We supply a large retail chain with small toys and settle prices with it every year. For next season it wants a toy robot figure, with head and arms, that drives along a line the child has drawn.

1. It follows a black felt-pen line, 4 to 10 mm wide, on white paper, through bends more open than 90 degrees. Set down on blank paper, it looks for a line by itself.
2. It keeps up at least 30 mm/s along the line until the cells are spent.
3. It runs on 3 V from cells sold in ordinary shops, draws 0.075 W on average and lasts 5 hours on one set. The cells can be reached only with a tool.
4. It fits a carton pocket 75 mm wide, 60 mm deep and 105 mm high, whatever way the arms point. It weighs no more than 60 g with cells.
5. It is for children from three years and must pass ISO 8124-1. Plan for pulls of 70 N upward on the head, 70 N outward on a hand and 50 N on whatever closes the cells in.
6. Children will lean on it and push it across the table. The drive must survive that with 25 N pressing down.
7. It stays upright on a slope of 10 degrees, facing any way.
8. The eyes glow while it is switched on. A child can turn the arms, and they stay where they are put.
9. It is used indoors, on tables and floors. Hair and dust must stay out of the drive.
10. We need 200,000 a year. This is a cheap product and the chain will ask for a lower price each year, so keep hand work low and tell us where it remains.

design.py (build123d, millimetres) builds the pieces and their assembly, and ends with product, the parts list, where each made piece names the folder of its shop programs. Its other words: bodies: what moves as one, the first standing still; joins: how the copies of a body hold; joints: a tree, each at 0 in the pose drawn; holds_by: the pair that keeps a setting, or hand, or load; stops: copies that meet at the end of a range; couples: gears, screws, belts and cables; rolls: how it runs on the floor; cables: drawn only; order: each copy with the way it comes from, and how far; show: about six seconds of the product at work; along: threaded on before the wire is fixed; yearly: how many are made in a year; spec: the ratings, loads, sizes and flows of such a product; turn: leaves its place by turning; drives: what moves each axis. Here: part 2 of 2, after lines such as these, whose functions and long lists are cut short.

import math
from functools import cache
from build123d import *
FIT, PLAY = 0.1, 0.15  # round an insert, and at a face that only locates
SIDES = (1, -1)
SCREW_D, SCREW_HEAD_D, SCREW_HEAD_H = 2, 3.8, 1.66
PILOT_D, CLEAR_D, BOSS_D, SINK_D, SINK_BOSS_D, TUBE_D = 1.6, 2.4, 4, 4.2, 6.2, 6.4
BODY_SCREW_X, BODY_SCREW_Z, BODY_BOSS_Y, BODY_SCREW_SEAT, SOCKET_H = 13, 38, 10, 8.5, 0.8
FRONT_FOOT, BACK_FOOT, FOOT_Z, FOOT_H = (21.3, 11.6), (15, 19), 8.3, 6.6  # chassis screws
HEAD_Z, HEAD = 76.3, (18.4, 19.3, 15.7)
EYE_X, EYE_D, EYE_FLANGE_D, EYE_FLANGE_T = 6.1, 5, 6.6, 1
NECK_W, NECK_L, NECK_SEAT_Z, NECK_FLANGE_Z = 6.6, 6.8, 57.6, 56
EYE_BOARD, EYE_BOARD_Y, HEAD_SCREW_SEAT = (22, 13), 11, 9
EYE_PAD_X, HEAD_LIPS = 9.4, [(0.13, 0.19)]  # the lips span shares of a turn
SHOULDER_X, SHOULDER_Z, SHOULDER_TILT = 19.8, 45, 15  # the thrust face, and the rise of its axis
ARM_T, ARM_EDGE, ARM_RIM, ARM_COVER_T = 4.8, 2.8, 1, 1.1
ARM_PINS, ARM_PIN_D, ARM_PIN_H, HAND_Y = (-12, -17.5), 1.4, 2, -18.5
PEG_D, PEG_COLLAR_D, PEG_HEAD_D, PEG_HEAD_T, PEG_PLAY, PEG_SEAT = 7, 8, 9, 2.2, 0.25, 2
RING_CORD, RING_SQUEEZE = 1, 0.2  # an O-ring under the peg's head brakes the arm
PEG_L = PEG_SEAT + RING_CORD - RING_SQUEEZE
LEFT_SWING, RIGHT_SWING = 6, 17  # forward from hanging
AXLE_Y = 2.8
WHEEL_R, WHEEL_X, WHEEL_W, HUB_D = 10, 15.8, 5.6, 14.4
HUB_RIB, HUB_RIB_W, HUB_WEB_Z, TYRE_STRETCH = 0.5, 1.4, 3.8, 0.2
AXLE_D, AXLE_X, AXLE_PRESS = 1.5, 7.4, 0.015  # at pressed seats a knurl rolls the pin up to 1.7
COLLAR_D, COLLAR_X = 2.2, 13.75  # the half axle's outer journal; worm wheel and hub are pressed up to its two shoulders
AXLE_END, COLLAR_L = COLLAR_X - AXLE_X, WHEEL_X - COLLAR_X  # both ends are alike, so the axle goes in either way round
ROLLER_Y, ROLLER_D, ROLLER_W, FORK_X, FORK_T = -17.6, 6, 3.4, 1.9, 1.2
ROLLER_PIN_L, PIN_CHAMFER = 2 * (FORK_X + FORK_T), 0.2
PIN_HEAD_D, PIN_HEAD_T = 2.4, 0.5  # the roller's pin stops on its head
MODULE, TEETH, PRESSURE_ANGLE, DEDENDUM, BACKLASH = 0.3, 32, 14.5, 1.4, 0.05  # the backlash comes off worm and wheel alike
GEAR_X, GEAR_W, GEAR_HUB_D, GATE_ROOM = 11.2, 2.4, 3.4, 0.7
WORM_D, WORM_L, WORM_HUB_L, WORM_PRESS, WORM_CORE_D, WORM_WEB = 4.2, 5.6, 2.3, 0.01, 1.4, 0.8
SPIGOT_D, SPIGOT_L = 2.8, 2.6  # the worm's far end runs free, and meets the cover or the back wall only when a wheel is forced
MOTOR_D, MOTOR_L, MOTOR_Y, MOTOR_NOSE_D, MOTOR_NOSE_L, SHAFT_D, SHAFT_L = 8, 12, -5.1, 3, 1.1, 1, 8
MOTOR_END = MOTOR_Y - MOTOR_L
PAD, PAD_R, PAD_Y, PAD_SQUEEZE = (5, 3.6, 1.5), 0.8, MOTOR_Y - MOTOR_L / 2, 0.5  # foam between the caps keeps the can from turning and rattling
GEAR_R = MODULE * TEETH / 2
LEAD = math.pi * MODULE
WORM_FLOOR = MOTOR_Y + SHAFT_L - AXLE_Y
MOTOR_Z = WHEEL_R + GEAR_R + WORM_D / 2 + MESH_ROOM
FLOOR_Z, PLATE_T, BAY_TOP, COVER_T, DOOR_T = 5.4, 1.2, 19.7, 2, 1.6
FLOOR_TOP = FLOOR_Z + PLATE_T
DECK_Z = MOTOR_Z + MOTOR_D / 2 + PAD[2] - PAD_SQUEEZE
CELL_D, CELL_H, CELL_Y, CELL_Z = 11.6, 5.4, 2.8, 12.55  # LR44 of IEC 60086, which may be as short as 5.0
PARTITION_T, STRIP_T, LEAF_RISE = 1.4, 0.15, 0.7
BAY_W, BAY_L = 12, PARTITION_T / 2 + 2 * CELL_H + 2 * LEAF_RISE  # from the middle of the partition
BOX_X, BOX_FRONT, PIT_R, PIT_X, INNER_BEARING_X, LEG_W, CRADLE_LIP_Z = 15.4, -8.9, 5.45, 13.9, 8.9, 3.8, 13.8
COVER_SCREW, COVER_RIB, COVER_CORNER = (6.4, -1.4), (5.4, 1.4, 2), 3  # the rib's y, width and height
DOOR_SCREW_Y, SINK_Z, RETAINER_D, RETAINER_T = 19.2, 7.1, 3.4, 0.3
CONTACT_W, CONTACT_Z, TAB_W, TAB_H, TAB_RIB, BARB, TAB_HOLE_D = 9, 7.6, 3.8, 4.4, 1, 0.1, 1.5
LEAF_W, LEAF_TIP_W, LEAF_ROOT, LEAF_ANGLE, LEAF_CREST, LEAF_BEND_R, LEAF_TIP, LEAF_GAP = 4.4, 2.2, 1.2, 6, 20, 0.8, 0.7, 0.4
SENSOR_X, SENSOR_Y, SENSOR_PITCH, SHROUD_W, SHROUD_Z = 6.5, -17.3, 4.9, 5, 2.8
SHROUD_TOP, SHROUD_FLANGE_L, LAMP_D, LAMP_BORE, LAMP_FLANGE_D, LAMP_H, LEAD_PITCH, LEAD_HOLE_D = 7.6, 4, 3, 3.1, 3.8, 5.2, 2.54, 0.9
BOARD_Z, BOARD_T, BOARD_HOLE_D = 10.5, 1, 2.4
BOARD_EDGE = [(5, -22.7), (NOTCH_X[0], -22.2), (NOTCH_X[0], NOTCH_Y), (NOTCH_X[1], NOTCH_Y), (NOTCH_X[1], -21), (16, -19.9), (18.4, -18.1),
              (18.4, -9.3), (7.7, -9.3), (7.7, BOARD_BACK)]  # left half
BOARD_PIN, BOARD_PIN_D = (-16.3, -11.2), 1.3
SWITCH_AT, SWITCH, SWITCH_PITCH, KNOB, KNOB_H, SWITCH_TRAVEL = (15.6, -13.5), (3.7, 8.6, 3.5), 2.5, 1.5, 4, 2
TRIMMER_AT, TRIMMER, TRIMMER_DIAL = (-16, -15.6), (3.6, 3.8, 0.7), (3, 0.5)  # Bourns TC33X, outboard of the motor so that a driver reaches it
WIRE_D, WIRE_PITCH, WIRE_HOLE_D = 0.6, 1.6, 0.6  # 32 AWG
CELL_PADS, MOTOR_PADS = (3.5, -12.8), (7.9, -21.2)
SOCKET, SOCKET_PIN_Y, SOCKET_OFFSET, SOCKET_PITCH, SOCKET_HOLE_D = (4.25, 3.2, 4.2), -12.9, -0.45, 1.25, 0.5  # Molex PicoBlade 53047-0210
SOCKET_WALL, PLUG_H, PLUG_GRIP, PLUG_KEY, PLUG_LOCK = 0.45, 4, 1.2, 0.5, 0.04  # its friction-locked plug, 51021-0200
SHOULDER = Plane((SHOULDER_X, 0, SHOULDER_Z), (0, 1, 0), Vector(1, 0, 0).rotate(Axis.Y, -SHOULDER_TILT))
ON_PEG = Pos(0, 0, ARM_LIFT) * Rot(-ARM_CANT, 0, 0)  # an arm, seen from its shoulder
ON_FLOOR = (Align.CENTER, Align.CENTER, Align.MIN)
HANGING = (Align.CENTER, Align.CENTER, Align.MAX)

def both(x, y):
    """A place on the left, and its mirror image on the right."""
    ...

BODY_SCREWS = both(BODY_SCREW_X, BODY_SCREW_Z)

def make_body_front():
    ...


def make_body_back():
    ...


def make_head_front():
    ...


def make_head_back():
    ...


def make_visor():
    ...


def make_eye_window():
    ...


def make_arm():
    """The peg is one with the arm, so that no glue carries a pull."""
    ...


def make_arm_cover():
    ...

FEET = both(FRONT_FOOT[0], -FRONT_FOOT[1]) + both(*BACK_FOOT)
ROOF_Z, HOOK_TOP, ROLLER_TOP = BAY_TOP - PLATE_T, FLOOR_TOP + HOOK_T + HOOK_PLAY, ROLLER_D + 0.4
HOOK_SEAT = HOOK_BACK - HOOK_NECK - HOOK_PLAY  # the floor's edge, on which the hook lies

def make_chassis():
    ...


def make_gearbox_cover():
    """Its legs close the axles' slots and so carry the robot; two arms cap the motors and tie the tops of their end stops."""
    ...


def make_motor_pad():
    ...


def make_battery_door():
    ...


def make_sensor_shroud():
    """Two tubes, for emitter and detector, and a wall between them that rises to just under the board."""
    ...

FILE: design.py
# ---------------------------------------------------------------- running gear, each about its axis z


def make_worm():
    """Single start, right hand; it meshes at z = 0, its hub points to the motor, and the shaft stops on the floor of its bore."""
    tip, root, slope = WORM_D / 2 + MODULE, WORM_D / 2 - DEDENDUM * MODULE, math.tan(math.radians(PRESSURE_ANGLE))
    half = lambda radius: LEAD / 4 + BACKLASH / 2 + (radius - WORM_D / 2) * slope
    with BuildPart() as groove:
        with BuildSketch(Plane.XZ):
            Polygon((root, -half(root)), (tip + 0.1, -half(tip + 0.1)), (tip + 0.1, half(tip + 0.1)), (root, half(root)), align=None)
        sweep(path=Edge.make_helix(LEAD, LEAD, WORM_D / 2), is_frenet=True)
    with BuildPart() as worm:
        Cylinder(tip, WORM_L, rotation=(0, 0, 45))
        chamfer(worm.edges().filter_by(GeomType.CIRCLE), tip - root + 0.05)
        for turn in range(-4, 4):
            with Locations((0, 0, (turn + 0.5) * LEAD)):
                add(groove.part, mode=Mode.SUBTRACT)
        with Locations((0, 0, -WORM_L / 2)):
            Cylinder(root - 0.15, WORM_HUB_L, align=HANGING)
        with Locations((0, 0, WORM_L / 2)):
            Cylinder(SPIGOT_D / 2, SPIGOT_L, align=ON_FLOOR)
        with Locations((0, 0, WORM_FLOOR)):
            Cylinder((SHAFT_D - WORM_PRESS) / 2, WORM_L + WORM_HUB_L, align=HANGING, mode=Mode.SUBTRACT)
        chamfer(worm.faces().sort_by(Axis.Z)[0].inner_wires()[0].edges(), PIN_CHAMFER)
        with Locations((0, 0, WORM_FLOOR + WORM_WEB)):
            Cylinder(WORM_CORE_D / 2, WORM_L + SPIGOT_L, align=ON_FLOOR, mode=Mode.SUBTRACT)
    return worm.part


def make_worm_wheel():
    """Involute teeth, with a gap on +x; the hub's outer end is its thrust face, and its inner end runs free, with room for the gate's scar."""
    alpha = math.radians(PRESSURE_ANGLE)
    base, root, tip = GEAR_R * math.cos(alpha), GEAR_R - DEDENDUM * MODULE, GEAR_R + MODULE
    involute = lambda angle: math.tan(angle) - angle

    def flank(radius, side):
        turn = (LEAD / 2 - BACKLASH) / (2 * GEAR_R) + involute(alpha) - involute(math.acos(min(base / radius, 1)))
        return radius * math.cos(turn), side * radius * math.sin(turn)

    with BuildSketch() as tooth:
        with BuildLine():
            for side in SIDES:
                ThreePointArc(flank(base, side), flank(GEAR_R, side), flank(tip, side))
            Line(flank(tip, 1), flank(tip, -1))
            Polyline(flank(base, 1), flank(root - 0.2, 1), flank(root - 0.2, -1), flank(base, -1))
        make_face()
    with BuildPart() as wheel:
        with BuildSketch():
            Circle(root)
            with PolarLocations(0, TEETH, start_angle=180 / TEETH):
                add(tooth.sketch)
        extrude(amount=GEAR_W / 2, both=True)
        with Locations((0, 0, COLLAR_X - GEAR_X)):
            Cylinder(GEAR_HUB_D / 2, COLLAR_X - INNER_BEARING_X - GATE_ROOM, align=HANGING)
        Hole((AXLE_D - AXLE_PRESS) / 2)
        chamfer(wheel.edges().filter_by(GeomType.CIRCLE).group_by(SortBy.RADIUS)[0], 0.2)
    return wheel.part


def collared_pin(before, collar_d, collar_l, after=0):
    """Radius and height round a pin's half section: a pointed shank, a collar, and a second shank if there is one."""
    radius, top = AXLE_D / 2, before + collar_l + after
    second = [(radius, top - after), (radius, top - PIN_CHAMFER), (radius - PIN_CHAMFER, top)] if after else []
    return [(0, 0), (radius - PIN_CHAMFER, 0), (radius, PIN_CHAMFER), (radius, before), (collar_d / 2, before), (collar_d / 2, top - after), *second, (0, top)]


AXLE_SECTION = collared_pin(AXLE_END, COLLAR_D, COLLAR_L, AXLE_END)
ROLLER_PIN_SECTION = collared_pin(ROLLER_PIN_L, PIN_HEAD_D, PIN_HEAD_T)


def steel_pin(half_section):
    with BuildPart() as pin:
        with BuildSketch(Plane.XZ):
            Polygon(half_section, align=None)
        revolve(axis=Axis.Z)
    return pin.part


def make_half_axle():
    return steel_pin(AXLE_SECTION)


def make_roller_pin():
    return steel_pin(ROLLER_PIN_SECTION)


def make_hub():
    rim, boss = HUB_D / 2, 1.8
    with BuildPart() as hub:
        Cylinder(rim, WHEEL_W, align=ON_FLOOR)
        chamfer(hub.edges().filter_by(GeomType.CIRCLE), 0.3)
        with Locations((0, 0, WHEEL_W / 2)):  # a rib keeps the tyre on
            Cylinder(rim + HUB_RIB, HUB_RIB_W)
        with BuildSketch(Plane.XZ):
            for mouth, bottom in ((0, HUB_WEB_Z), (WHEEL_W, HUB_WEB_Z + PLATE_T)):
                lean = abs(bottom - mouth) * math.tan(math.radians(1))
                Polygon((boss, mouth), (rim - PLATE_T, mouth), (rim - PLATE_T - lean, bottom), (boss + lean, bottom), align=None)
        revolve(axis=Axis.Z, mode=Mode.SUBTRACT)
        Hole((AXLE_D - AXLE_PRESS) / 2)
        chamfer(hub.edges().filter_by(GeomType.CIRCLE).group_by(SortBy.RADIUS)[0], 0.2)
    return hub.part


def make_tyre():
    bore = (HUB_D - TYRE_STRETCH) / 2
    with BuildPart() as tyre:
        with BuildSketch(Plane.XZ) as section:
            with Locations((bore, 0)):
                Rectangle(WHEEL_R - bore, WHEEL_W, align=Align.MIN)
            fillet(section.vertices().group_by(Axis.X)[-1], 0.8)
            with Locations((bore, WHEEL_W / 2)):
                Rectangle(2 * (HUB_RIB + TYRE_STRETCH / 2), HUB_RIB_W, mode=Mode.SUBTRACT)
            with Locations((bore + 1.2, WHEEL_W / 2)), GridLocations(0, WHEEL_W + 0.4, 1, 2):  # a ring in each side wall
                Circle(0.45, mode=Mode.SUBTRACT)
        revolve(axis=Axis.Z)
    return tyre.part


def make_roller():
    bore, shoulder, half = AXLE_D / 2 + 0.1, ROLLER_D / 2 - 0.8, ROLLER_W / 2
    with BuildPart() as roller:
        with BuildSketch(Plane.XZ):
            with BuildLine():
                ThreePointArc((shoulder, -half), (ROLLER_D / 2, 0), (shoulder, half))
                Polyline((shoulder, half), (bore + PIN_CHAMFER, half), (bore, half - PIN_CHAMFER), (bore, PIN_CHAMFER - half), (bore + PIN_CHAMFER, -half),
                         (shoulder, -half))
            make_face()
        revolve(axis=Axis.Z)
    return roller.part


# ---------------------------------------------------------------- contacts: x runs up the wall, z away from it

PLATE_L = ROOF_Z - CONTACT_Z
LEAF_SLOPE, LEAF_MID_R = math.radians(LEAF_ANGLE), LEAF_BEND_R + STRIP_T / 2
LEAF_RUN = (LEAF_RISE - STRIP_T - 2 * LEAF_MID_R * (1 - math.cos(LEAF_SLOPE))) / math.sin(LEAF_SLOPE)
LEAF_L = LEAF_RUN + LEAF_TIP + math.radians(LEAF_ANGLE + LEAF_CREST) * LEAF_MID_R
CONTACT_EDGE = [(0, CONTACT_W / 2), (PLATE_L, CONTACT_W / 2), (PLATE_L, TAB_W / 2 - 0.1), (PLATE_L + 0.3, TAB_W / 2 - 0.1), (PLATE_L + 0.3, TAB_W / 2 + BARB),
                (PLATE_L + PLATE_T, TAB_W / 2 + BARB), (PLATE_L + 2, TAB_W / 2 - 0.1), (PLATE_L + TAB_H, TAB_W / 2 - 0.1)]
CONTACT_R = 0.5
CONTACT_OUTLINE = [(x, -y) for x, y in CONTACT_EDGE] + CONTACT_EDGE[::-1]
TAB_HOLE = PLATE_L + TAB_H - 1.9


def leaf_outline(gap=0.0):
    """The tapered leaf as it lies in the blank, or the window round it."""
    edge = [(LEAF_ROOT, LEAF_W / 2 + gap), (LEAF_ROOT + LEAF_L + gap, LEAF_TIP_W / 2 + gap)]
    return [(x, -y) for x, y in edge] + edge[::-1]


def make_cell_contact():
    """One part for plus and minus: a plate with a lanced leaf, whose crest meets the cell within the 3.8 mm flat of IEC 60086."""
    with BuildPart() as leaf:
        with BuildSketch(Plane.XZ):
            with BuildLine() as path:
                root = JernArc((LEAF_ROOT, STRIP_T / 2), (1, 0), LEAF_MID_R, LEAF_ANGLE)
                run = PolarLine(root @ 1, LEAF_RUN, LEAF_ANGLE)
                crest = JernArc(run @ 1, run % 1, LEAF_MID_R, -LEAF_CREST)
                PolarLine(crest @ 1, LEAF_TIP, LEAF_ANGLE - LEAF_CREST)
            trace(path.line, STRIP_T)
        extrude(amount=LEAF_W, both=True)
        with BuildSketch():
            Polygon(leaf_outline(), align=None)
        extrude(amount=2 * LEAF_RISE, both=True, mode=Mode.INTERSECT)
    with BuildPart() as contact:
        with BuildSketch() as blank:
            Polygon(CONTACT_OUTLINE, align=None)
            fillet(blank.vertices().group_by(Axis.X)[0] + blank.vertices().group_by(Axis.X)[-1], CONTACT_R)
            Polygon(leaf_outline(LEAF_GAP), align=None, mode=Mode.SUBTRACT)
            with Locations((TAB_HOLE, 0)):
                Circle(TAB_HOLE_D / 2, mode=Mode.SUBTRACT)
        extrude(amount=STRIP_T)
        add(leaf.part)
    return contact.part


# ---------------------------------------------------------------- boards


def pair(at, pitch, along_x=True):
    """The two holes of a part with two leads."""
    return [(at[0] + side * pitch / 2 * along_x, at[1] + side * pitch / 2 * (not along_x)) for side in (-1, 1)]


BOARD_OUTLINE = BOARD_EDGE + [(-x, y) for x, y in BOARD_EDGE[::-1]]
EMITTERS, DETECTORS = both(SENSOR_X, SENSOR_Y + SENSOR_PITCH / 2), both(SENSOR_X, SENSOR_Y - SENSOR_PITCH / 2)
SWITCH_PINS = [(SWITCH_AT[0], SWITCH_AT[1] + k * SWITCH_PITCH) for k in (-1, 0, 1)]
WIRE_HOLES = {  # plus first
    "cells": [CELL_PADS, (-CELL_PADS[0], CELL_PADS[1]), (-CELL_PADS[0] - WIRE_PITCH, CELL_PADS[1])],
    "left": pair(MOTOR_PADS, WIRE_PITCH), "right": pair((-MOTOR_PADS[0], MOTOR_PADS[1]), -WIRE_PITCH),
}
SOCKET_PINS = both(SOCKET_PITCH / 2, SOCKET_PIN_Y)
EYE_BOARD_HOLES = pair((EYE_PAD_X, 0), WIRE_PITCH, False)[::-1]


def make_main_board():
    with BuildPart() as board:
        with BuildSketch() as outline:
            Polygon(BOARD_OUTLINE, align=None)
            fillet(outline.vertices(), 0.6)
            with Locations((0, ROLLER_Y)):
                Circle(BOARD_HOLE_D / 2, mode=Mode.SUBTRACT)
            with Locations(BOARD_PIN):
                Circle(BOARD_PIN_D / 2 + FIT, mode=Mode.SUBTRACT)
            with Locations([hole for at in EMITTERS + DETECTORS for hole in pair(at, LEAD_PITCH)], SWITCH_PINS):
                Circle(LEAD_HOLE_D / 2, mode=Mode.SUBTRACT)
            with Locations([hole for holes in WIRE_HOLES.values() for hole in holes]):
                Circle(WIRE_HOLE_D / 2, mode=Mode.SUBTRACT)
            with Locations(SOCKET_PINS):
                Circle(SOCKET_HOLE_D / 2, mode=Mode.SUBTRACT)
        extrude(amount=BOARD_T)
    return board.part


def make_eye_board():
    with BuildPart() as board:
        with BuildSketch():
            RectangleRounded(*EYE_BOARD, 4.5)
            Circle(BOARD_HOLE_D / 2, mode=Mode.SUBTRACT)
            with Locations([hole for at in both(EYE_X, 0) for hole in pair(at, LEAD_PITCH, False)]):
                Circle(LEAD_HOLE_D / 2, mode=Mode.SUBTRACT)
            with Locations(EYE_BOARD_HOLES):
                Circle(WIRE_HOLE_D / 2, mode=Mode.SUBTRACT)
        extrude(amount=BOARD_T)
    return board.part


# ---------------------------------------------------------------- bought parts


def make_screw(length):
    with BuildPart() as screw:
        with BuildSketch(Plane.XZ):
            Polygon((0, -length), (0.2, -length), (SCREW_D / 2, 1.6 - length), (SCREW_D / 2, 0), (SCREW_HEAD_D / 2, 0),
                    (SCREW_HEAD_D / 2, 0.96), (1.3, SCREW_HEAD_H), (0, SCREW_HEAD_H), align=None)
        revolve(axis=Axis.Z)
        with BuildSketch(Plane.XY.offset(SCREW_HEAD_H)):
            Rectangle(2, 0.45)
            Rectangle(0.45, 2)
        extrude(amount=-0.9, mode=Mode.SUBTRACT)
    return screw.part


def make_screw_retainer():
    """It grips the thread, so that the door's screw is captive."""
    with BuildPart() as washer:
        Cylinder(RETAINER_D / 2, RETAINER_T, align=ON_FLOOR)
        Hole(PILOT_D / 2)
    return washer.part


def make_friction_ring():
    with BuildPart() as ring:
        Torus((PEG_D + RING_CORD) / 2, RING_CORD / 2)
    return ring.part


def make_cell():
    """LR44: the can is plus, and the cap on top minus."""
    with BuildPart() as cell:
        Cylinder(CELL_D / 2, CELL_H - 0.4, align=ON_FLOOR)
        fillet(cell.edges().filter_by(GeomType.CIRCLE), 0.4)
        Cylinder(4.4, CELL_H, align=ON_FLOOR)
    return cell.part


def make_motor():
    with BuildPart() as motor:
        Cylinder(MOTOR_D / 2, MOTOR_L, align=HANGING)
        chamfer(motor.edges().filter_by(GeomType.CIRCLE), 0.2)
        Cylinder(MOTOR_NOSE_D / 2, MOTOR_NOSE_L, align=ON_FLOOR)
        with Locations((0, 0, MOTOR_NOSE_L)):  # the bore's floor backs the shaft up
            Cylinder(SHAFT_D / 2 + 0.02, MOTOR_L + MOTOR_NOSE_L - 1.6, align=HANGING, mode=Mode.SUBTRACT)
        with Locations((0, 0, -1.5)):
            Cylinder(MOTOR_D / 2 - 0.5, MOTOR_L - 4, align=HANGING, mode=Mode.SUBTRACT)
    return motor.part


def make_motor_rotor():
    with BuildPart() as rotor:
        Cylinder(SHAFT_D / 2, SHAFT_L, align=ON_FLOOR)
        chamfer(rotor.edges().sort_by(Axis.Z)[-1], 0.1)
        Cylinder(SHAFT_D / 2, MOTOR_L - 1.7, align=HANGING)
        with Locations((0, 0, -1.6)):
            Cylinder(MOTOR_D / 2 - 0.7, MOTOR_L - 4.2, align=HANGING)
    return rotor.part


def make_lamp(lead_length):
    """A 3 mm (T-1) LED or phototransistor, with its leads cropped."""
    with BuildPart() as lamp:
        Cylinder(LAMP_D / 2, LAMP_H, align=ON_FLOOR)
        fillet(lamp.edges().sort_by(Axis.Z)[-1], LAMP_D / 2 - 0.1)
        Cylinder(LAMP_FLANGE_D / 2, 1, align=ON_FLOOR)
        with GridLocations(LEAD_PITCH, 0, 2, 1):
            Cylinder(0.3, lead_length, align=HANGING)
    return lamp.part


def make_switch():
    """It stands on z = 0, with its pins through the board."""
    with BuildPart() as switch:
        Box(*SWITCH, align=ON_FLOOR)
        with GridLocations(0, SWITCH_PITCH, 1, 3):
            Cylinder(0.3, BOARD_T + 0.8, align=HANGING)
        with Locations((0, 0, SWITCH[2])):
            Box(KNOB + 0.1, KNOB + SWITCH_TRAVEL, 1, align=HANGING, mode=Mode.SUBTRACT)
        with Locations((0, 0, SWITCH[2] - 0.4)):
            Box(KNOB + 1.1, KNOB + 2 * SWITCH_TRAVEL + 2, 1.5, align=HANGING, mode=Mode.SUBTRACT)
    return switch.part


def make_switch_knob():
    with BuildPart() as knob:
        with Locations((0, 0, SWITCH[2] - 0.42)):
            Box(KNOB + 1.05, KNOB + SWITCH_TRAVEL + 2, 1.48, align=HANGING)
            Box(KNOB, KNOB, KNOB_H + 0.42, align=ON_FLOOR)
    return knob.part


def make_balance_trimmer():
    diameter, height = TRIMMER_DIAL
    with BuildPart() as trimmer:
        Box(*TRIMMER, align=ON_FLOOR)
        with BuildSketch(Plane.XY.offset(TRIMMER[2])):
            Circle(diameter / 2)
            with PolarLocations(0, 2, angular_range=180):
                Rectangle(2, 0.5, mode=Mode.SUBTRACT)
        extrude(amount=height)
    return trimmer.part


def plug_outline(lock=0.0):
    """The plug's body, with the rib that lets it into its socket one way only."""
    with BuildSketch() as outline:
        Rectangle(SOCKET[0] - 2 * SOCKET_WALL + lock, SOCKET[1] - 2 * SOCKET_WALL + lock)
        Rectangle(PLUG_KEY, SOCKET[1] / 2, align=(Align.CENTER, Align.MAX))
    return outline.sketch


def make_eye_socket():
    with BuildPart() as socket:
        Box(*SOCKET, align=ON_FLOOR)
        extrude(Plane.XY.offset(SOCKET[2]) * plug_outline(), amount=PLUG_GRIP - PLUG_H, mode=Mode.SUBTRACT)
        with Locations(both(SOCKET_PITCH / 2, -SOCKET_OFFSET)):
            Cylinder(0.2, BOARD_T + 1.3, align=HANGING)
    return socket.part


def make_eye_plug():
    """Its grip stands on z = 0, the rim of the socket."""
    with BuildPart() as plug:
        Box(*SOCKET[:2], PLUG_GRIP, align=ON_FLOOR)
        extrude(plug_outline(PLUG_LOCK), amount=PLUG_GRIP - PLUG_H)
        with Locations([(x, y, PLUG_GRIP) for x, y in both(SOCKET_PITCH / 2, -SOCKET_OFFSET)]):
            Cylinder(WIRE_D / 2 + FIT, PLUG_GRIP, align=HANGING, mode=Mode.SUBTRACT)
    return plug.part


# ---------------------------------------------------------------- places

TURNED = Rot(0, 0, 180)
IN_HEAD = Pos(0, 0, HEAD_Z)
SHOULDERS = [SHOULDER.location, TURNED * SHOULDER.location]
ARMS = [SHOULDERS[0] * Rot(0, 0, -LEFT_SWING) * ON_PEG, SHOULDERS[1] * Rot(0, 0, RIGHT_SWING) * ON_PEG]
EYE_PLANE = Plane((0, BOARD_T - EYE_BOARD_Y, HEAD_Z), (1, 0, 0), (0, -1, 0))

UNDER_BOARD = Pos(*SWITCH_AT, BOARD_Z) * Rot(0, 180, 0)
AT_SOCKET = Pos(0, SOCKET_PIN_Y + SOCKET_OFFSET, BOARD_Z + BOARD_T)


def on_axle(side, x):
    return Plane((side * x, AXLE_Y, WHEEL_R), (0, 0, 1), (side, 0, 0)).location


def on_shaft(side, y):
    return Plane((side * GEAR_X, y, MOTOR_Z), (0, 0, -1), (0, 1, 0)).location


def in_bay(way, reach, z, facing):
    """A place along the bay, reach from the partition, with its z axis outward (1) or inward (-1)."""
    return Plane((0, CELL_Y + way * reach, z), (0, 0, 1), (0, way * facing, 0)).location


if __name__ == "__main__":
    window, arm, arm_cover, ring = make_eye_window(), make_arm(), make_arm_cover(), make_friction_ring()
    shroud, worm, gear, axle, hub, tyre = make_sensor_shroud(), make_worm(), make_worm_wheel(), make_half_axle(), make_hub(), make_tyre()
    contact, cell, motor, rotor = make_cell_contact(), make_cell(), make_motor(), make_motor_rotor()
    sensor, eye_led, screw, pad = make_lamp(BOARD_Z - SHROUD_TOP + 0.8), make_lamp(BOARD_T + 0.8), make_screw(6), make_motor_pad()
    assembly = Compound(children=[
        Location() * make_chassis(),  # Chassis-1
        Location() * make_gearbox_cover(),  # Gearbox cover-1
        Location() * make_battery_door(),  # Battery door-1
        Location() * make_body_front(),  # Body front-1
        TURNED * make_body_back(),  # Body back-1
        IN_HEAD * make_head_front(),  # Head front-1
        IN_HEAD * TURNED * make_head_back(),  # Head back-1
        IN_HEAD * make_visor(),  # Visor-1
        *[IN_HEAD * Rot(0, turn, 0) * window for turn in (0, 180)],  # Eye window
        EYE_PLANE.location * make_eye_board(),  # Eye board-1
        *[EYE_PLANE.location * Pos(side * EYE_X, 0, BOARD_T) * Rot(0, 0, 90) * eye_led for side in SIDES],  # Eye LED
        *[place * arm for place in ARMS],  # Arm
        *[place * arm_cover for place in ARMS],  # Arm cover
        *[place * Pos(0, 0, -(PEG_SEAT + PEG_L) / 2) * ring for place in SHOULDERS],  # Friction ring
        *[on_axle(side, AXLE_X) * axle for side in SIDES],  # Half axle
        *[on_axle(side, GEAR_X) * gear for side in SIDES],  # Worm wheel
        *[on_axle(side, WHEEL_X) * hub for side in SIDES],  # Hub
        *[on_axle(side, WHEEL_X) * tyre for side in SIDES],  # Tyre
        *[on_shaft(side, MOTOR_Y) * motor for side in SIDES],  # Motor
        *[on_shaft(side, MOTOR_Y) * rotor for side in SIDES],  # Motor rotor
        *[Pos(side * GEAR_X, PAD_Y, DECK_Z - PAD[2]) * pad for side in SIDES],  # Motor pad
        *[on_shaft(side, AXLE_Y) * worm for side in SIDES],  # Worm
        Pos(0, ROLLER_Y, ROLLER_D / 2) * Rot(0, 90, 0) * make_roller(),  # Roller-1
        Pos(-ROLLER_PIN_L / 2, ROLLER_Y, ROLLER_D / 2) * Rot(0, 90, 0) * make_roller_pin(),  # Roller pin-1
        *[Pos(side * SENSOR_X, SENSOR_Y) * shroud for side in SIDES],  # Sensor shroud
        Pos(0, 0, BOARD_Z) * make_main_board(),  # Main board-1
        *[Pos(*at, SHROUD_TOP + 1) * Rot(180, 0, 0) * sensor for at in EMITTERS],  # IR emitter
        *[Pos(*at, SHROUD_TOP + 1) * Rot(180, 0, 0) * sensor for at in DETECTORS],  # Phototransistor
        UNDER_BOARD * make_switch(),  # Switch-1
        UNDER_BOARD * Pos(0, SWITCH_TRAVEL / 2) * make_switch_knob(),  # Switch knob-1
        Pos(*TRIMMER_AT, BOARD_Z + BOARD_T) * make_balance_trimmer(),  # Balance trimmer-1
        AT_SOCKET * make_eye_socket(),  # Eye socket-1
        AT_SOCKET * Pos(0, 0, SOCKET[2]) * make_eye_plug(),  # Eye plug-1
        *[in_bay(way, PARTITION_T / 2, CONTACT_Z, 1) * contact for way in SIDES],  # Plus contact
        *[in_bay(way, BAY_L, CONTACT_Z, -1) * contact for way in SIDES],  # Minus contact
        *[in_bay(way, PARTITION_T / 2 + LEAF_RISE + k * CELL_H, CELL_Z, 1) * cell for way in SIDES for k in (0, 1)],  # Cell
        *[Pos(x, -BODY_SCREW_SEAT, z) * Rot(-90, 0, 0) * screw for x, z in BODY_SCREWS],  # Shell screw
        Pos(0, -HEAD_SCREW_SEAT, HEAD_Z) * Rot(-90, 0, 0) * screw,  # Head screw-1
        *[Pos(*foot, SINK_Z) * Rot(180, 0, 0) * screw for foot in FEET],  # Chassis screw
        *[Pos(*at, DECK_Z + COVER_T) * screw for at in both(*COVER_SCREW)],  # Cover screw
        Pos(0, ROLLER_Y, BOARD_Z + BOARD_T) * make_screw(5),  # Board screw-1
        Pos(0, DOOR_SCREW_Y, SINK_Z) * Rot(180, 0, 0) * screw,  # Door screw-1
        Pos(0, DOOR_SCREW_Y, FOOT_Z) * make_screw_retainer(),  # Screw retainer-1
    ])

ORANGE, BLACK = "#ff9a1f plastic", "#1f2126 plastic"


def moulded(name, material="ABS", finish=ORANGE):
    return {name: {"folder": name.lower().replace(" ", "_"), "material": material, "finish": finish}}


def copies(name, count=2):
    return [f"{name}-{k + 1}" for k in range(count)]


def put(names, way, travel=20):
    return {"put": names, "from": list(way), "travel": travel}


def wire(colour, *points):
    """A lead through places, each with the way it runs there."""
    return {"d": WIRE_D, "finish": f"{colour} plastic", "through": [["frame", list(at), list(way)] for at, way in points]}


UP, DOWN, FRONT, BACK, LEFT, RIGHT = (0, 0, 1), (0, 0, -1), (0, -1, 0), (0, 1, 0), (1, 0, 0), (-1, 0, 0)
HANDS = [(1, "left", 1), (2, "right", -1)]  # copy number, name, side
SHOULDER_AXES, ARM_NORMALS = [[tuple(Plane(place).z_dir) for place in places] for places in (SHOULDERS, ARMS)]
TAB_Z, BOARD_TOP = CONTACT_Z + TAB_HOLE, BOARD_Z + BOARD_T
FRONT_TAB, BACK_TAB = CELL_Y - BAY_L + STRIP_T / 2, CELL_Y + BAY_L - STRIP_T / 2
LANE, WIRE_BEND_R = 3.2, 2.4  # in the channel under the cover
MOTOR = "coreless DC motor 8 x 12 mm, 3 V 35 mA, 5200 rpm, knurled 1 mm shaft"
CONTACT = {"folder": "cell_contact", "material": "stainless spring steel 301", "finish": "nickel", "flexible": True}
HAND = ARMS[0] * Pos(0, HAND_Y, ARM_T / 2)


def down_to(hole, z):
    """A lead's last bend, from a level down to its hole in the board."""
    return [((*hole, z - WIRE_BEND_R), DOWN), ((*hole, BOARD_TOP), DOWN)]


def along_lane(hole, *ys):
    """A lead's way forward through the channel, and on to its hole."""
    return [*[((math.copysign(LANE, hole[0]), y, TAB_Z), FRONT) for y in ys], ((hole[0], hole[1] + WIRE_BEND_R, TAB_Z), FRONT), *down_to(hole, TAB_Z)]


def motor_lead(hole, z):
    """From the motor's end cap, inboard of its stop, to a hole in the board."""
    x = math.copysign(GEAR_X - MOTOR_D / 3, hole[0])
    return [((x, MOTOR_END, z), FRONT), ((hole[0], hole[1] + 0.3, z - WIRE_BEND_R), (0, -0.3, -1)), ((*hole, BOARD_TOP), DOWN)]


product = {
    "name": "Line-following toy robot",
    "yearly": 200000,
    "pieces": {
        **moulded("Chassis"), **moulded("Gearbox cover"), **moulded("Battery door"), **moulded("Body front"), **moulded("Body back"),
        **moulded("Head front"), **moulded("Head back"), **moulded("Arm"), **moulded("Arm cover"), **moulded("Hub"),
        **moulded("Visor", finish=BLACK), **moulded("Sensor shroud", finish=BLACK),
        **moulded("Eye window", "SAN", "#10131c tinted plastic"),  # smoked: black when the robot is off, and the LED shines through
        **moulded("Worm", "acetal (POM)", "white plastic"), **moulded("Worm wheel", "PA6", "#e8e2cc plastic"),
        **moulded("Roller", "acetal (POM)", BLACK), **moulded("Tyre", "rubber NR", "black rubber"),
        "Motor pad": {"folder": "motor_pad", "material": "foam", "finish": "black foam"},
        "Half axle": {"folder": "half_axle", "material": "bolt steel 23MnB4", "finish": "nickel"},
        "Roller pin": {"folder": "roller_pin", "material": "cold-heading steel C10C", "finish": "nickel"},
        "Plus contact": CONTACT,
        "Minus contact": CONTACT,
        "Main board": {"folder": "main_board", "material": "FR4", "finish": "green"},
        "Eye board": {"folder": "eye_board", "material": "FR4", "finish": "black"},
        "Motor": {"bought": MOTOR, "finish": "steel", "grams": 2.4},
        "Motor rotor": {"bought": MOTOR, "finish": "steel", "grams": 0.4},
        "Cell": {"bought": "LR44 alkaline button cell 1.5 V 120 mAh", "finish": "nickel", "grams": 2},
        "Eye LED": {"bought": "blue LED 3 mm, 2.7 V, run at 0.006 W", "finish": "#4f7dff clear plastic", "grams": 0.1},
        "IR emitter": {"bought": "infrared LED 3 mm, 940 nm, 60 degree beam, 1.2 V, run at 0.004 W", "finish": "clear", "grams": 0.1},
        "Phototransistor": {"bought": "phototransistor BPW85B, 3 mm, 50 degree view, 1.5 to 4 mA at 1 mW/cm2", "finish": "clear", "grams": 0.1},
        "Switch": {"bought": "slide switch SS-12D00G4, 0.3 A", "finish": "steel", "grams": 0.25},
        "Switch knob": {"bought": "slide switch SS-12D00G4, 0.3 A", "finish": "black plastic", "grams": 0.05},
        "Balance trimmer": {"bought": "trimmer Bourns TC33X, 1 kohm, 0.1 W", "finish": "steel", "grams": 0.03},
        "Eye socket": {"bought": "Molex PicoBlade header 53047-0210, 2 pins, 1 A", "finish": "#e8e2cc plastic", "grams": 0.05},
        "Eye plug": {"bought": "Molex PicoBlade keyed plug 51021-0200, with crimps for 32 AWG", "finish": "white plastic", "grams": 0.04},
        "Friction ring": {"bought": "ORING 7x1"},
        "Shell screw": {"bought": "TAPPING 2x6"},
        "Head screw": {"bought": "TAPPING 2x6"},
        "Chassis screw": {"bought": "TAPPING 2x6"},
        "Cover screw": {"bought": "TAPPING 2x6"},
        "Board screw": {"bought": "TAPPING 2x5"},
        "Door screw": {"bought": "TAPPING 2x6"},
        "Screw retainer": {"bought": "nylon retaining washer 1.6 x 3.4 x 0.3", "material": "PA6", "finish": "white plastic"},
    },
    "bodies": {
        "frame": ["Chassis-1"],
        **{f"{hand} wheel": [f"{name}-{k}" for name in ("Half axle", "Worm wheel", "Hub", "Tyre")] for k, hand, _ in HANDS},
        **{f"{hand} rotor": [f"Motor rotor-{k}", f"Worm-{k}"] for k, hand, _ in HANDS},
        **{f"{hand} arm": [f"Arm-{k}", f"Arm cover-{k}", f"Friction ring-{k}"] for k, hand, _ in HANDS},
        "roller": ["Roller-1"],
        "knob": ["Switch knob-1"],
    },
    "joins": [
        *[[name, "Head front-1", "glue"] for name in ["Visor-1", *copies("Eye window")]],
        *[[name, "Gearbox cover-1", "glue"] for name in copies("Motor pad")],  # self-adhesive
        *[[f"Arm cover-{k}", f"Arm-{k}", "glue"] for k, _, _ in HANDS],
        *[[f"{inner}-{k}", f"{outer}-{k}", "press"] for k, _, _ in HANDS
          for inner, outer in (("Half axle", "Worm wheel"), ("Half axle", "Hub"), ("Hub", "Tyre"), ("Motor rotor", "Worm"))],
        *[[name, "Chassis-1", "press"] for name in ["Roller pin-1", *copies("Plus contact"), *copies("Minus contact")]],  # by a knurl, and by barbs
        *[[name, "Main board-1", "solder"] for name in ["Switch-1", "Eye socket-1", "Balance trimmer-1", *copies("IR emitter"), *copies("Phototransistor")]],
        ["Eye plug-1", "Eye socket-1", "press"],
        *[[name, "Eye board-1", "solder"] for name in copies("Eye LED")],
    ],
    "joints": [
        *[{"name": f"{hand} wheel", "type": "hinge", "on": "frame", "moves": f"{hand} wheel", "at": [side * WHEEL_X, AXLE_Y, WHEEL_R], "axis": list(LEFT)}
          for _, hand, side in HANDS],
        *[{"name": f"{hand} rotor", "type": "hinge", "on": "frame", "moves": f"{hand} rotor", "at": [side * GEAR_X, MOTOR_Y, MOTOR_Z], "axis": list(BACK)}
          for _, hand, side in HANDS],
        *[{"name": f"{hand} shoulder", "type": "hinge", "on": "frame", "moves": f"{hand} arm", "at": [side * SHOULDER_X, 0, SHOULDER_Z],
           "axis": [-side * u for u in SHOULDER_AXES[k - 1]], "holds_by": [f"Friction ring-{k}", "Body front-1"]}  # the arms turn all round
          for k, hand, side in HANDS],
        {"name": "roller", "type": "hinge", "on": "frame", "moves": "roller", "at": [0, ROLLER_Y, ROLLER_D / 2], "axis": list(LEFT)},
        {"name": "switch", "type": "slide", "on": "frame", "moves": "knob", "at": [*SWITCH_AT, BOARD_Z - SWITCH[2]], "axis": list(FRONT),
         "range": [0, SWITCH_TRAVEL], "holds_by": ["Switch knob-1", "Switch-1"]},
    ],
    "stops": [{"joint": "switch", "at": end, "between": ["Switch knob-1", "Switch-1"]} for end in (0, SWITCH_TRAVEL)],
    "couples": [{"follows": f"{hand} rotor", "drive": f"{hand} wheel", "ratio": TEETH, "between": [f"Worm-{k}", f"Worm wheel-{k}"]} for k, hand, _ in HANDS],
    "rolls": {"along": list(FRONT), "wheels": [["left wheel", "Tyre-1"], ["right wheel", "Tyre-2"], ["roller", "Roller-1"]]},
    # 5 mN m/A, 90 ohm and 3 mA idle, through 32:1 at 30 % efficiency: 0.35 mN m of drag takes 10 mA.
    # That leaves 113 rpm, 119 mm/s on fresh cells (2.8 V behind the diodes) and 82 mm/s at 2.3 V; the stall is 31 mA.
    "drives": [{"joint": f"{hand} wheel", "by": [f"Motor-{k}", f"Motor rotor-{k}"], "rated": 0.0006, "peak": 0.0013, "speed": 680} for k, hand, _ in HANDS],
    # One rail: 3 V, 25 mA mean and 50 mA peak, from two strings of two LR44 cells in parallel, through the slide switch.
    # At 2.1 V behind the diodes the main board switches the robot off, until the slide switch is worked.
    # Cells: one red lead from both plus tabs, and a black lead from each string to its own Schottky diode, D5 or D6, so that neither can charge the other.
    # Left motor: Q1 on the main board, by its red and blue leads. Right motor: Q2, likewise. Only one runs at a time.
    # Sensors, soldered in the main board, into comparator U1.
    # Eyes: 3.3 V, 4 mA, from the step-up U1 on the eye board; its pair runs down the neck to the keyed plug in J4, with 50 mm of slack looped in the body.
    "cables": [
        wire("red", ((0, CELL_Y + PARTITION_T / 2 + STRIP_T, TAB_Z), FRONT), ((0, CELL_Y - 1.2, TAB_Z), FRONT), *along_lane(WIRE_HOLES["cells"][0], -5)),
        wire("black", ((0, BACK_TAB, TAB_Z), FRONT), *along_lane(WIRE_HOLES["cells"][1], 6, -5)),
        wire("black", ((0, FRONT_TAB, TAB_Z), FRONT), ((-WIRE_BEND_R, CELL_PADS[1], TAB_Z + 0.3), RIGHT), *down_to(WIRE_HOLES["cells"][2], TAB_Z)),
        *[wire(colour, *motor_lead(hole, MOTOR_Z + rise))
          for _, hand, _ in HANDS for colour, hole, rise in zip(("red", "blue"), WIRE_HOLES[hand], (1, -0.5))],
        *[wire(colour, ((x, BOARD_T - EYE_BOARD_Y, HEAD_Z + z), BACK), ((x - 1, z - 2, HEAD_Z + z - 2), (-0.3, 1, -0.6)),
               ((lay, 2 + z, HEAD_Z - HEAD[2] + 3), DOWN), ((lay, 2 + z, NECK_FLANGE_Z - 3), DOWN), ((lay, 13, 43), DOWN), ((lay, 0, 39), FRONT),
               ((lay, -11, 36), DOWN), ((lay, 0, 33), BACK), ((lay, 12, 30.5), DOWN), ((lay, 0, 28), FRONT),
               ((lay, pin_y, DECK_Z + 1), DOWN), ((lay, pin_y, BOARD_TOP + SOCKET[2]), DOWN))
          for colour, (lay, pin_y), (x, z) in zip(("red", "black"), SOCKET_PINS, EYE_BOARD_HOLES)],
    ],
    # The leads of cells and motors are soldered, RV1 is set over white paper, and the gears are greased, before the cover goes on.
    # The O-rings and tyres are stretched on. Head and body are built apart from the chassis; their lead hangs 25 mm out of the hem and is plugged in last.
    "order": [
        put(["Chassis-1"], UP),
        put(["Roller-1"], DOWN), put(["Roller pin-1"], LEFT),
        put(copies("Plus contact") + copies("Minus contact"), DOWN),
        put(copies("Sensor shroud"), UP),
        {"group": "board", "steps": [put(["Main board-1"], UP), put(copies("IR emitter") + copies("Phototransistor"), DOWN), put(["Switch-1", "Switch knob-1"], DOWN),
                                     put(["Eye socket-1", "Balance trimmer-1"], UP)]},
        put(["@board"], UP), put(["Board screw-1"], UP),
        *[step for k, hand, side in HANDS for step in (
            {"group": f"{hand} wheel", "steps": [put([f"Half axle-{k}"], UP), put([f"Worm wheel-{k}"], (-side, 0, 0)),
                                                 put([f"Hub-{k}"], (side, 0, 0)), put([f"Tyre-{k}"], (side, 0, 0))]},
            put([f"@{hand} wheel"], UP),
            {"group": f"{hand} motor", "steps": [put([f"Motor-{k}", f"Motor rotor-{k}"], UP), put([f"Worm-{k}"], BACK)]},
            put([f"@{hand} motor"], UP))],
        {"group": "cover", "steps": [put(["Gearbox cover-1"], UP), put(copies("Motor pad"), DOWN)]},
        put(["@cover"], UP), put(copies("Cover screw"), UP),
        {"group": "eyes", "steps": [put(["Eye board-1"], UP), put(copies("Eye LED"), FRONT)]},
        {"group": "head", "steps": [put(["Head front-1"], UP), put(["Visor-1"], FRONT), put(copies("Eye window"), BACK), put(["@eyes"], BACK),
                                    put(["Head back-1"], BACK, 30), put(["Head screw-1"], BACK, 35)]},
        *[{"group": f"{hand} arm", "steps": [put([f"Arm-{k}"], UP), put([f"Arm cover-{k}"], [-u for u in normal]), put([f"Friction ring-{k}"], [-u for u in axis])]}
          for (k, hand, _), axis, normal in zip(HANDS, SHOULDER_AXES, ARM_NORMALS)],
        {"group": "body", "steps": [put(["Body front-1"], UP), put(["@head"], BACK, 45), put(["@left arm"], BACK), put(["@right arm"], BACK),
                                    put(["Body back-1"], BACK, 35), put(copies("Shell screw"), BACK, 35)]},
        put(["Eye plug-1"], UP), put(["@body"], UP, 30), put(copies("Chassis screw", 4), DOWN),
        put(["Cell-1", "Cell-3"], DOWN), put(["Cell-2", "Cell-4"], DOWN), put(["Screw retainer-1"], DOWN),  # it stays on the screw once that has gone through it
        {"put": ["Battery door-1"], "turn": {"at": [0, HOOK_SEAT, FLOOR_TOP], "axis": list(RIGHT), "angle": 12}, "path": [[0, 1.5, -0.3], [0, 0, -20]]},
        put(["Door screw-1"], DOWN),
    ],
    "show": [
        {"move": {"left shoulder": 60, "right shoulder": 45}, "seconds": 1},
        {"move": {"switch": SWITCH_TRAVEL}, "seconds": 0.4},
        {"light": True, "seconds": 0.4},
        {"move": {"roll": 200}, "seconds": 3.3, "steady": True},
        {"move": {"left shoulder": 0, "right shoulder": 0}, "seconds": 1},
    ],
    "spec": {"size": [66, 50, 92], "grams": 55, "volts": 3, "watts": 0.075, "run_hours": 5,
             "loads": [{"on": "Head front-1", "newtons": 70, "way": list(UP)},  # a toy's pull tests
                       {"on": "Arm-1", "newtons": 70, "way": list(SHOULDER_AXES[0]), "at": list(HAND.position)},
                       {"on": "Battery door-1", "newtons": 50, "way": list(DOWN)}]},
}
